Hello,

We supply plasticware to diagnostic and research labs. We need a fully skirted 96-well PCR plate for 0.1 mL reactions, used once and thrown away. We expect to sell 2,000,000 a year.

The outline is 127.76 x 85.48 mm, each within 0.25 (ANSI/SLAS 1). Wells sit at 9 mm pitch, with A1 14.38 mm from the left edge and 11.24 mm from the back (ANSI/SLAS 4), and end at least 1 mm above the base. Our cyclers' blocks fit within 115 x 75 mm. Their conical pockets have a 17 degree included angle and mouths of 5.6 to 6.4 mm, depending on the model.

Samples cycle between 4 and 95 °C under a 105 °C lid that presses with 250 N. The well wall may add a second's lag at most. Plates are also frozen at -80 °C, spun at 2,000 g in carriers with matching pockets, and wiped with 70% ethanol.

A full reaction must stay 4 mm below the top. Labs close the wells on the bench, with film under a 30 N paddle or with cap strips. The cap plugs are 5.6 mm across and 2.5 mm long, and take up to 30 N each, in or out. A closed well sees about 1 bar.

Robots squeeze the long sides with 10 N, and these should give less than 0.5 mm. Other handlers lift with 3.5 mm pins in the long sides, 27 and 45 mm either side of the middle, or with fingers 9 x 3.5 mm in the ends, 29 mm either side. All are centred 12 mm above the base.

Ten empty plates should stack within 140 mm and lift apart freely. Keep a plate under 30 g, with room for a 35 x 7 mm label on a side. Users must see the liquid, and tell by touch which way round the plate lies.

Our maker is a clean-room injection moulder. There is no labour for hand assembly, and a tool can have four side slides at most.

The designer's answer:

**What the cycler block fixes**

The block decides more than the footprint does. The wells must bear on its pocket walls, because that is where the heat comes from, and nothing else on the plate may land first. The outside of each well is therefore a 17 degree cone, the same as the pocket, with a round tip of 1.6 mm radius.

In a 5.6 mm mouth this cone seats with its tip 9.5 mm deep; in a 6.4 mm mouth it seats 12.2 mm deep. The second case sets the height. The tip stands 1.1 mm above the base, the cone needs 12.2 mm, a gap of 0.2 mm keeps the deck off the block, the deck takes 1.5 mm and the rim 0.5 mm. That makes 15.5 mm.

**A thin wall where the liquid is**

Heat crosses a wall in roughly its thickness squared over the diffusivity, about 0.1 mm²/s for polypropylene. At 0.25 mm that is 0.0625 / 0.1 = 0.6 s. A wall of 0.4 mm is easier to mould but takes 1.6 s, which breaks the one-second limit.

The wall stays 0.25 mm over the tip and up the cone to 4.3 mm below the rim. A 0.1 mL sample stands 5.0 mm below the rim, so all of it lies behind thin wall. Even in the smallest pocket mouth its surface is just below the top of the block. Brim-full, a well holds about 0.21 mL.

**One plastic or two**

A plate moulded all in polypropylene is the simplest answer. It loses under the lid, because polypropylene is soft at 105 °C and grows a lot. From 20 to 95 °C the outermost column, 49.5 mm from the middle, would move 49.5 x 75 x 0.00015 = 0.6 mm. In polycarbonate it moves 49.5 x 75 x 0.00007 = 0.3 mm, and the deck keeps most of its stiffness.

A plate all in polycarbonate fails at the wells. Hot water slowly attacks it, and it is too stiff a melt for a 0.25 mm wall.

So the frame is polycarbonate and the 96 wells are medical polypropylene. The frame is tinted a clear blue and the wells are left colourless, so the mouths stand out and the liquid shows.

**Holding 96 wells that will not bond**

Separate wells pressed into a frame would mean 192 million insertions a year. Moulding them into the frame's holes as a second shot removes that work, but polypropylene does not stick to polycarbonate. A plain neck in a 6.4 mm hole could shrink by 6.4 x 1.6% = 0.1 mm and come loose.

Each well therefore grips the deck from both faces. Its rim lies on top, and a bead of 7.2 mm fills a counterbore 0.3 mm deep below. Shrinkage pulls the two together. The bead shears over π x 6.4 x 0.3 = 6 mm², so a 30 N cap pull gives 5 MPa. At 20 MPa it would hold 120 N.

**A deck with no ribs**

The holes leave 2.6 mm of deck between them, and 1.8 mm at the counterbores. Ribs between the wells would be the usual stiffener. In a 6.4 mm pocket the block's top is only 0.2 mm below the deck, so ribs would land first and lift the cones off their seats. A 2 mm deck would do the same. I make the deck 1.5 mm thick over the well field and 1.2 mm at its edge, but it still flexes on a bench, which stays open.

**Closing the mouths**

Film needs flat rings in one plane, clear of the deck. Each rim stands 0.5 mm proud, is 7 mm across and has a flat 0.45 mm wide.

For caps, the neck is 5.4 mm at its top, so a 5.6 mm plug is 0.2 mm oversize. A lead-in 0.6 mm deep opens to 6.1 mm and catches a plug that is 0.25 mm off centre. The plug ends 2.5 mm above a full sample.

At 1 bar each mouth pushes up with 0.1 x π x 6.1² / 4 = 2.9 N, or 280 N for all 96. The lid gives 250 N, so the film's bond must carry the other 0.3 N a well.

**The foot: nest below, stack above**

Plates standing on each other's decks would need ten times 15 mm, over the 140 mm allowed, so they must nest. Drafted walls alone would wedge.

The foot is a hollow step 4.5 mm high, and the underside of the step is a ledge at 3.3 mm. It lands on the deck of the plate below, at a pitch of 15 - 3.3 = 11.7 mm. The seat is 0.7 mm wide, or 0.5 mm with the plate pushed over. Twelve ribs inside the foot centre it with 0.2 mm of play a side. The upper tips hang 2.7 mm inside the mouths below without touching.

Outside, the foot has 5 degrees of draft. Eight nearly upright pads on the long sides give a nest wall something square to bear on.

**Grips, labels and the H1 corner**

Each long wall has four windows, 4.5 mm wide and 4 mm high, for the pins. Each end has two, 10 x 4.7 mm, for the fingers. Their heads are 14 mm above the base, so pins and fingers lift under the deck. A matt field 41 mm long on each wall, between the windows, takes the label. The skirt and deck lose a 4 mm corner at H1; the foot keeps its full outline there.

**Two shots, two tools**

At 2,000,000 a year both pieces are injection moulded.

The frame's tool parts at the foot, with one slide a wall for the windows, which uses all four. Walls are an even 1.2 mm with 1.5 degrees of draft on the skirt. Two gates sit in shallow recesses at the ends of the deck, so their marks stay below its face. The longest flow is about 90 mm, or 75 wall thicknesses. Making every section of the frame a third thicker, deck included, would fill more easily, but takes it from 20 g to about 27 g and the plate past 30 g.

The frame then stands in the second tool as an insert. Each well fills from a gate under its tip, so the melt rises evenly round the pin. The pin and the ring that forms the rim are one piece of steel, which keeps joint lines off the sealing face.

There are no bought parts.

**From first shot to bag**

Mould the frame, move it to the second tool and mould the wells. Strip the plate off the pins by its frame and let it cool flat. Inspect it, leak-test every well and bag it.

**Check against the brief**

- **Outline and grid:** met as drawn. The frame shrinks 0.6%, or 0.8 mm over its length, so the 0.25 mm tolerance must be measured on moulded plates.
- **Tips above the base:** met as drawn, 1.1 mm. A gate pip of 0.1 mm would use up the whole margin, so pips and warp must be measured on moulded plates.
- **Block:** met as drawn, but a 6.4 mm mouth is the limit: there the small bevel under each well's bead clears the block by less than 0.02 mm. A moulded cone just 0.01 mm slimmer sinks 0.03 mm deeper, and the bevel lands first. The bevel must be made smaller or the deck raised before release, by what the cone's and pockets' tolerances need. The skirt clears a 115 x 75 mm block by 1 mm at the cut corner and more elsewhere. The pockets must be deeper than the tips reach; confirm this on each model.
- **Wall lag:** met by estimate, 0.6 s; to be tested with real contact.
- **Sample level:** met, 5.0 mm below the rim against 4 mm.
- **1 bar:** the wall carries it, at 0.1 x 2.6 / 0.25 = 1 MPa, where polypropylene at 95 °C still bears 5 MPa or more. The film's bond is to be tested.
- **Lid, 95 °C, -80 °C, 2,000 g and ethanol:** to be tested. Polypropylene is brittle when frozen, so its grade must be chosen for -80 °C before release.
- **Film and caps on a bench:** the weak spot. I estimate that the deck sinks 0.13 mm a newton under a paddle, so the tips meet the bench at about 8.5 N and carry the rest. The beads hold a 30 N cap pull, but at the same rate it bows the deck 30 x 0.13 = 3.9 mm, and a 30 N push leaves about 21 N on one 0.25 mm tip. Neither deck nor tip is shown to bear this; both must be worked out, and stiffened if they fail, then tested. A rack under the plate would spare the tips, but labs cap on the bench, so the buyer must be asked.
- **Squeeze at 10 N:** about 0.2 mm on the skirt, by estimate. At the middle of the foot it is about 0.6 mm, which misses the target. The long walls must be made thicker before release, but the foot also swings as the deck bends at its edge, and a thicker wall stops only part of that. How thick the walls must be, and whether the deck's edge needs stiffening too, has to be worked out within 30 g and clear of the block. The model still has the 1.2 mm walls; until then robots should grip the skirt.
- **Pins and fingers:** met for a reach of 2 mm, with about 0.2 mm to spare above them. Further in, the deck's underside at 13.8 mm leaves only 0.05 mm, and beyond about 3.8 mm the pins meet the thicker part of the deck. The buyer must tell us the reach; if it is over 2 mm, the windows' heads must be cut deeper into the deck.
- **Stack of ten:** met, 15.5 + 9 x 11.7 = 121 mm. The ledge prevents wedging. Filled plates must not be stacked open, and capped ones need a spacer.
- **Mass:** met, 26 g against 30 g.
- **Label, visible liquid and orientation:** met, by a 41 x 9 mm field for the 35 x 7 mm label, colourless wells in a clear frame, and the 4 mm cut corner.
- **Hand assembly and slides:** met, none and four.

The polycarbonate also rules out alkali and strong solvents, and I would not autoclave the plate.

design.py (build123d, millimetres) builds the pieces and their assembly, and ends with product, the parts list, where each made piece names the folder of its shop programs. Its other words: joins: how the copies of a body hold; order: each copy with the way it comes from, and how far; carries: the load of its use; yearly: how many are made in a year; spec: the ratings, loads, sizes and flows of such a product.

FILE: design.py
"""Skirted 96-well PCR plate, 0.1 mL: colourless polypropylene wells moulded into a blue polycarbonate frame."""
from math import cos, radians, tan

from build123d import *


LENGTH, WIDTH, CORNER_R = 127.76, 85.48, 3.5
FLANGE_H, FLANGE_DRAFT, FLANGE_EDGE_R = 4.5, 5, 0.5
WALL, BLEND_R = 1.2, 0.3
RELIEF_L, RELIEF_H = 50, 0.2  # under the middle of each end
# Empty plates nest: this ledge rests on the deck below, the tips hang free in its mouths
LEDGE_Z = FLANGE_H - WALL

# Skirt, where it stands on the flange, and deck
SKIRT_L, SKIRT_W, SKIRT_R, DRAFT = 123.6, 81.6, 1.6, 1.5
DECK_Z, DECK_T, EDGE_R = 15, 1.2, 0.2
FIELD_T, FIELD_RAMP = 1.5, 70  # the deck is thicker where the holes weaken it
COVE_R, INSIDE_R = 0.6, 1.2  # inside the skirt: under the deck, and in its corners
KEY_CUT = 4  # cut corner at H1

# Wells: wells 96, ANSI/SLAS 4; the grid is centred, which puts A1 14.38 and 11.24 from the edges
COLUMNS, ROWS, PITCH = 12, 8, 9
WELLS = GridLocations(PITCH, PITCH, COLUMNS, ROWS)
RIM_D, RIM_H, RIM_DRAFT = 7, 0.5, 10  # raised rim that a film seals on
HEIGHT = DECK_Z + RIM_H
MOUTH_D = 5.4  # grips the 5.6 plug of a strip cap or septum mat
LEAD_IN, ENTRY_D = 0.6, 6.1  # a lead-in that centres that plug
CONE_ANGLE, TIP_R = 17, 1.6  # the cone bears in a cycler block's pocket: tube 0.2 hole, mouth 5.6 to 6.4
TIP_Z = 1.1  # SBS plate: wells 1 or more above the base
CONE_WALL, NECK_H = 0.25, 4.3  # one thin wall over cone and round tip
ROOT_BEVEL = 0.2  # where the cone meets the bead
HOLE_D = 6.4  # in the deck, filled by the neck
BEAD_D = 7.2  # PP doesn't bond to PC: a sunk bead and the rim shrink onto the deck between them

# Gripper windows: each opens under a shallow step in the deck's edge
HEAD_Z, JAMB_R = 14, 0.2
SIDE_WINDOW_X, SIDE_STEP_W, SIDE_STEP_DEPTH = (-45, -27, 27, 45), 4.2, 0.7
SIDE_WINDOW_W, SIDE_SILL_Z, SIDE_SILL_R = 4.5, 10, 2.1
END_WINDOW_Y, END_STEP_W, END_STEP_DEPTH = (-29, 29), 9.4, 0.45
END_WINDOW_W, END_SILL_Z, END_SILL_R = 10, 9.3, 0.2
# A channel runs from each end window down to the flange
CHANNEL_W, CHANNEL_DEPTH = 8.8, 0.2  # shallower than the step, so that the wall behind it fills
BACKING_W = 9.2  # a pad inside keeps that wall's thickness

# Ribs outside the flange, upright pads for the wall of a nest
RIB_X, RIB_BASE, RIB_DEPTH, RIB_FLANK, RIB_DRAFT = (-54, -18, 18, 54), 2.6, 1.1, 55, 0.6
# Guides inside the flange centre the plate on the one below, also when it stands on a film
GUIDE_X, GUIDE_Y = (-54, -22.5, 22.5, 54), (-22.5, 22.5)
GUIDE_T, GUIDE_DEPTH, GUIDE_PLAY, GUIDE_LEAD_IN = 1, 1.5, 0.2, 0.4

# A label field on each wall
LABEL_L, LABEL_H, LABEL_RISE = 41, 9, 0.1  # a matt texture, drawn as a low pad
# Shallow recesses in the deck: a field along the right end and two dimples at the left
RECESS_X, RECESS_W, RECESS_L, RECESS_R = 58, 5.4, 44, 2.5
CORNER_DIMPLE, GATE_DIMPLE, DIMPLE_D = (-57, -34), (-59, 0), 3
RECESS_DEPTH = 0.15

# Handling
GRAMS, WEIGHT = 26, 0.26  # empty; the weight in N
BY_SKIRT = {"grip": "Frame-1", "at": [0, -SKIRT_W / 2, (FLANGE_H + DECK_Z) / 2]}
AT_CENTRE = {"hold": "Frame-1", "at": [PITCH / 2, PITCH / 2, HEIGHT]}
AT_H1 = {"hold": "Frame-1", "at": [WELLS.min.X, WELLS.min.Y, HEIGHT]}
WELL_COPIES = [f"Well-{n + 1}" for n in range(COLUMNS * ROWS)]


def lean(height, angle):
    return height * tan(radians(angle))


def on_walls(length, width, xs=(), ys=()):
    """Places on both long walls at xs and both end walls at ys; each one's y points inward."""
    sides = [Rot(Z=turn) * Pos(x, -width / 2) for x in xs for turn in (0, 180)]
    return sides + [Rot(Z=turn) * Pos(y, -length / 2) for y in ys for turn in (90, 270)]


def skirt_outline(radius):
    with BuildSketch() as plan:
        Rectangle(SKIRT_L, SKIRT_W)
        chamfer(plan.vertices().group_by(Axis.X)[0].sort_by(Axis.Y)[0], KEY_CUT)
        fillet(plan.vertices(), radius)
    return plan.sketch


def underside():
    """The open room inside foot and skirt, under the deck's thicker field, and the relief under the ends."""
    with BuildPart() as room:
        with BuildSketch():
            RectangleRounded(LENGTH - 2 * WALL, WIDTH - 2 * WALL, CORNER_R - WALL)
        extrude(amount=LEDGE_Z, taper=FLANGE_DRAFT)
        fillet(room.edges().group_by(Axis.Z)[-1], BLEND_R)
        with BuildSketch(Plane.XY.offset(LEDGE_Z)):
            offset(skirt_outline(INSIDE_R + WALL), lean(WALL, DRAFT) - WALL)
        extrude(amount=DECK_Z - DECK_T - LEDGE_Z, taper=DRAFT)
        fillet(room.edges().group_by(Axis.Z)[-1], COVE_R)
        with BuildSketch(Plane.XY.offset(DECK_Z - FIELD_T)):
            Rectangle(COLUMNS * PITCH, ROWS * PITCH)
        extrude(amount=FIELD_T - DECK_T, taper=-FIELD_RAMP, mode=Mode.SUBTRACT)
        with Locations(on_walls(SKIRT_L, SKIRT_W, ys=END_WINDOW_Y)):
            add(notch(BACKING_W, WALL + CHANNEL_DEPTH, LEDGE_Z, END_SILL_Z + WALL), mode=Mode.SUBTRACT)
        with BuildSketch():
            Rectangle(LENGTH + 2 * WALL, RELIEF_L)
        extrude(amount=RELIEF_H, taper=45)
    return room.part


def notch(width, depth, z0, z1):
    """A cut into the skirt, of this width at its floor z0, that follows the wall's draft."""
    floor = Plane.XY.offset(z0)
    with BuildPart() as cut:
        with BuildSketch(floor):
            Rectangle(width, 2 * (depth + lean(z0 - FLANGE_H, DRAFT)))
        extrude(amount=z1 - z0)
        draft(cut.faces().filter_by(Axis.Z, reverse=True), floor, -DRAFT)
        back = cut.faces().sort_by(Axis.Y)[-1]
        fillet(back.edges().sort_by(Axis.Z)[1:-1], JAMB_R)
    return cut.part


def window(width, sill_z, sill_r, outside):
    """An opening from the sill up to the deck. It tapers inward, from this far outside the wall."""
    with BuildPart() as cut:
        with BuildSketch(Plane.XZ.shift_origin((0, 0, sill_z))) as mouth:
            Rectangle(width, HEAD_Z - sill_z, align=(Align.CENTER, Align.MIN))
            fillet(mouth.vertices().group_by(Axis.Y)[-1], JAMB_R)
            fillet(mouth.vertices().group_by(Axis.Y)[0], sill_r)
        extrude(amount=-2 * WALL, taper=DRAFT)
        extrude(mouth.sketch, amount=outside, taper=-DRAFT)
    return cut.part


def windows(outside=WALL):
    """Four round-bottomed openings in each long wall and two rectangular ones in each end."""
    with BuildPart() as cuts:
        with Locations(on_walls(SKIRT_L, SKIRT_W, xs=SIDE_WINDOW_X)):
            add(window(SIDE_WINDOW_W, SIDE_SILL_Z, SIDE_SILL_R, outside))
        with Locations(on_walls(SKIRT_L, SKIRT_W, ys=END_WINDOW_Y)):
            add(window(END_WINDOW_W, END_SILL_Z, END_SILL_R, outside))
    return cuts.part


def stacking_guide():
    """A rib from the ledge to the foot, along the skirt of the plate below, with a lead-in."""
    height = LEDGE_Z - RELIEF_H
    top = lean(DECK_Z - FLANGE_H, DRAFT) - GUIDE_PLAY
    toe = (top - lean(height, DRAFT), -height)
    with BuildPart() as guide:
        with BuildSketch(Plane.YZ.shift_origin((0, 0, LEDGE_Z))) as side:
            Polygon((top, 0), (-GUIDE_DEPTH, 0), (-GUIDE_DEPTH, -height), toe, align=None)
            chamfer(side.vertices().sort_by_distance(toe)[0], GUIDE_LEAD_IN)
        extrude(amount=GUIDE_T / 2, both=True)
        draft(guide.faces().filter_by(Axis.X), Plane.XY.offset(LEDGE_Z), -RIB_DRAFT)
    return guide.part


def make_frame():
    flange_top = Plane.XY.offset(FLANGE_H)
    with BuildPart() as frame:
        # Flange and its ribs
        with BuildSketch():
            RectangleRounded(LENGTH, WIDTH, CORNER_R)
        extrude(amount=FLANGE_H, taper=FLANGE_DRAFT)
        fillet(frame.edges().group_by(Axis.Z)[-1], FLANGE_EDGE_R)
        with BuildSketch():
            with Locations(on_walls(LENGTH, WIDTH, xs=RIB_X)):
                Trapezoid(RIB_BASE, RIB_DEPTH, RIB_FLANK, rotation=180, align=(Align.CENTER, Align.MAX))
        extrude(amount=FLANGE_H, taper=RIB_DRAFT)

        # Skirt and deck, with label fields and recesses
        with BuildSketch(flange_top):
            add(skirt_outline(SKIRT_R))
        extrude(amount=DECK_Z - FLANGE_H, taper=DRAFT)
        fillet(frame.edges().group_by(Axis.Z)[-1], EDGE_R)
        fillet(frame.faces().filter_by(flange_top).sort_by(Axis.Z)[1].inner_wires()[0].edges(), BLEND_R)
        with BuildSketch(flange_top):
            Rectangle(LABEL_L, SKIRT_W + 2 * LABEL_RISE)
            Rectangle(SKIRT_L + 2 * LABEL_RISE, LABEL_L)
        extrude(amount=LABEL_H, taper=DRAFT)
        with BuildSketch(Plane.XY.offset(DECK_Z)):
            with Locations((RECESS_X, 0)):
                RectangleRounded(RECESS_W, RECESS_L, RECESS_R)
            with Locations(CORNER_DIMPLE, GATE_DIMPLE):
                Circle(DIMPLE_D / 2)
        extrude(amount=-RECESS_DEPTH, mode=Mode.SUBTRACT)

        # Open underside, stacking guides, windows, steps and channels
        add(underside(), mode=Mode.SUBTRACT)
        with Locations(on_walls(SKIRT_L, SKIRT_W, GUIDE_X, GUIDE_Y)):
            add(stacking_guide())
        add(windows(), mode=Mode.SUBTRACT)
        with Locations(on_walls(SKIRT_L, SKIRT_W, xs=SIDE_WINDOW_X)):
            add(notch(SIDE_STEP_W, SIDE_STEP_DEPTH, DECK_Z - DECK_T, DECK_Z), mode=Mode.SUBTRACT)
        with Locations(on_walls(SKIRT_L, SKIRT_W, ys=END_WINDOW_Y)):
            add(notch(END_STEP_W, END_STEP_DEPTH, DECK_Z - DECK_T, DECK_Z), mode=Mode.SUBTRACT)
            add(notch(CHANNEL_W, CHANNEL_DEPTH, FLANGE_H, HEAD_Z), mode=Mode.SUBTRACT)

        # Holes for the wells, each counterbored from below for a bead
        with BuildSketch(Plane.XY.offset(DECK_Z)):
            with WELLS:
                Circle(HOLE_D / 2)
        extrude(amount=-FIELD_T, mode=Mode.SUBTRACT)
        with BuildSketch(Plane.XY.offset(DECK_Z - DECK_T)):
            with WELLS:
                Circle(BEAD_D / 2)
        extrude(amount=DECK_T - FIELD_T, mode=Mode.SUBTRACT)
    return frame.part


def make_well():
    """Round tip and cone of one thin wall, bead, neck, rim and lead-in; z = 0 is the top of the deck."""
    half, centre_z = CONE_ANGLE / 2, TIP_Z + TIP_R - DECK_Z

    def on_cone(z, inward=0):
        return (TIP_R - inward) / cos(radians(half)) + lean(z - centre_z, half), z

    root = on_cone(-FIELD_T)
    rim_foot = RIM_D / 2 + lean(RIM_H, RIM_DRAFT)
    with BuildPart() as well:
        with BuildSketch(Plane.XZ) as section:
            with BuildLine():
                tip = CenterArc((0, centre_z), TIP_R, -90, 90 - half)
                floor = CenterArc((0, centre_z), TIP_R - CONE_WALL, -90, 90 - half)
                Line(floor @ 0, tip @ 0)
                Polyline(tip @ 1, root, (BEAD_D / 2, -FIELD_T), (BEAD_D / 2, -DECK_T),
                         (HOLE_D / 2, -DECK_T), (HOLE_D / 2, 0), (rim_foot, 0), (RIM_D / 2, RIM_H),
                         (ENTRY_D / 2, RIM_H), (MOUTH_D / 2, RIM_H - LEAD_IN),
                         on_cone(RIM_H - NECK_H, CONE_WALL), floor @ 1)
            make_face()
            chamfer(section.vertices().sort_by_distance(root)[0], ROOT_BEVEL)
        revolve(axis=Axis.Z)
    return well.part


if __name__ == "__main__":
    well = make_well()
    assembly = Compound(children=[
        Location() * make_frame(),  # Frame-1
        *[place * Pos(Z=DECK_Z) * well for place in WELLS],  # Well
    ])

product = {
    "name": "Skirted 96-well PCR plate, 0.1 mL",
    "yearly": 2_000_000,
    "pieces": {
        "Frame": {"folder": "frame", "material": "PC", "finish": "#2898b8 clear plastic"},
        "Well": {"folder": "well", "material": "PP medical", "finish": "clear"},
    },
    "joins": [[copy, "Frame-1", "overmould"] for copy in WELL_COPIES],
    "order": [{"put": ["Frame-1"]}, {"put": WELL_COPIES, "from": [0, 0, -1], "travel": DECK_Z}],  # the second shot
    "carries": [{"on": ["Frame-1"], "newtons": 30}],  # the sealing paddle
    "spec": {
        "size": [LENGTH, WIDTH, HEIGHT],
        "grams": GRAMS,
        "mates": [["Frame-1", "SBS plate"], ["Frame-1", "wells 96"], ["Frame-1", "pitch 9"]],
        "wetted": WELL_COPIES,
        "meets": ["water", "ethanol"],
        "range_c": [-80, 120],
        "rcf": 2000,  # in a PCR plate carrier, whose pockets bear the cones
        "loads": [{"in": "Well-1", "bar": 1},  # sealed, at 95 C
                  {"on": "Well-1", "newtons": 30, "way": [0, 0, -1], "at": AT_H1["at"]}],  # a thumb on a cap
        "acts": [
            {"act": "plate grip", "mate": "gripper", "from": 0, "to": 0.2, **BY_SKIRT,
             "by": ["skirt walls, backed by the deck"],
             "curve": [[0, 0], [0.2, 10]], "source": "worked"},
            {"act": "lift", "mate": "bench", "from": 0, "to": 20, **BY_SKIRT,
             "by": ["weight"],
             "curve": [[0, WEIGHT], [20, WEIGHT]], "source": "worked"},
            {"act": "plate in nest", "mate": "SBS nest", "from": 0, "to": FLANGE_H, **BY_SKIRT,
             "by": ["the nest's spring on the flange"],
             "curve": [[0, 0], [1, 3], [2, 1.5], [FLANGE_H, 1.5]], "source": "usual value"},
            {"act": "pipette into a well", "mate": "pipette tip", "from": 0, "to": 13, **AT_H1,
             "by": ["the tip touching off on the cone"],
             "curve": [[0, 0], [12.5, 0], [13, 0.5]], "source": "usual value"},
            {"act": "press film on", "mate": "sealing film", "from": 0, "to": TIP_Z + 0.05, **AT_CENTRE,
             "by": ["adhesive", "the deck, which gives under the paddle until the tips meet the bench"],
             "curve": [[0, 0], [TIP_Z, 8.5], [TIP_Z + 0.05, 20]], "source": "worked"},
            {"act": "strip cap", "mate": "cap strip", "from": 0, "to": 2.5, **AT_H1,
             "by": ["the cap's plug, 0.2 over the neck, until its shoulder meets the rim"],
             "curve": [[0, 0], [LEAD_IN, 15], [2.3, 25], [2.5, 30]], "source": "worked"},
            {"act": "load into cycler", "mate": "cycler block", "from": 0, "to": 10, **BY_SKIRT,
             "by": ["weight", "the cones seating in their pockets"],
             "curve": [[0, -WEIGHT], [9.8, -WEIGHT], [10, 3]], "source": "usual value"},
            {"act": "heated lid clamp", "mate": "heated lid", "from": 0, "to": 1, **AT_CENTRE,
             "by": ["the lid's springs, through rims and cones into the block"],
             "curve": [[0, 0], [1, 250]], "source": "usual value"},
            {"act": "unload from cycler", "mate": "cycler block", "from": 0, "to": 16, **BY_SKIRT,
             "by": ["weight", "the cones sticking in their pockets"],
             "curve": [[0, 0], [0.2, 5], [0.6, WEIGHT], [16, WEIGHT]], "source": "usual value"},
            {"act": "seal peel", "mate": "sealing film", "from": 0, "to": 120, **AT_H1,
             "by": ["adhesive"],
             "curve": [[0, 0], [10, 15], [20, 10], [110, 10], [120, 0]], "source": "usual value"},
        ],
    },
}
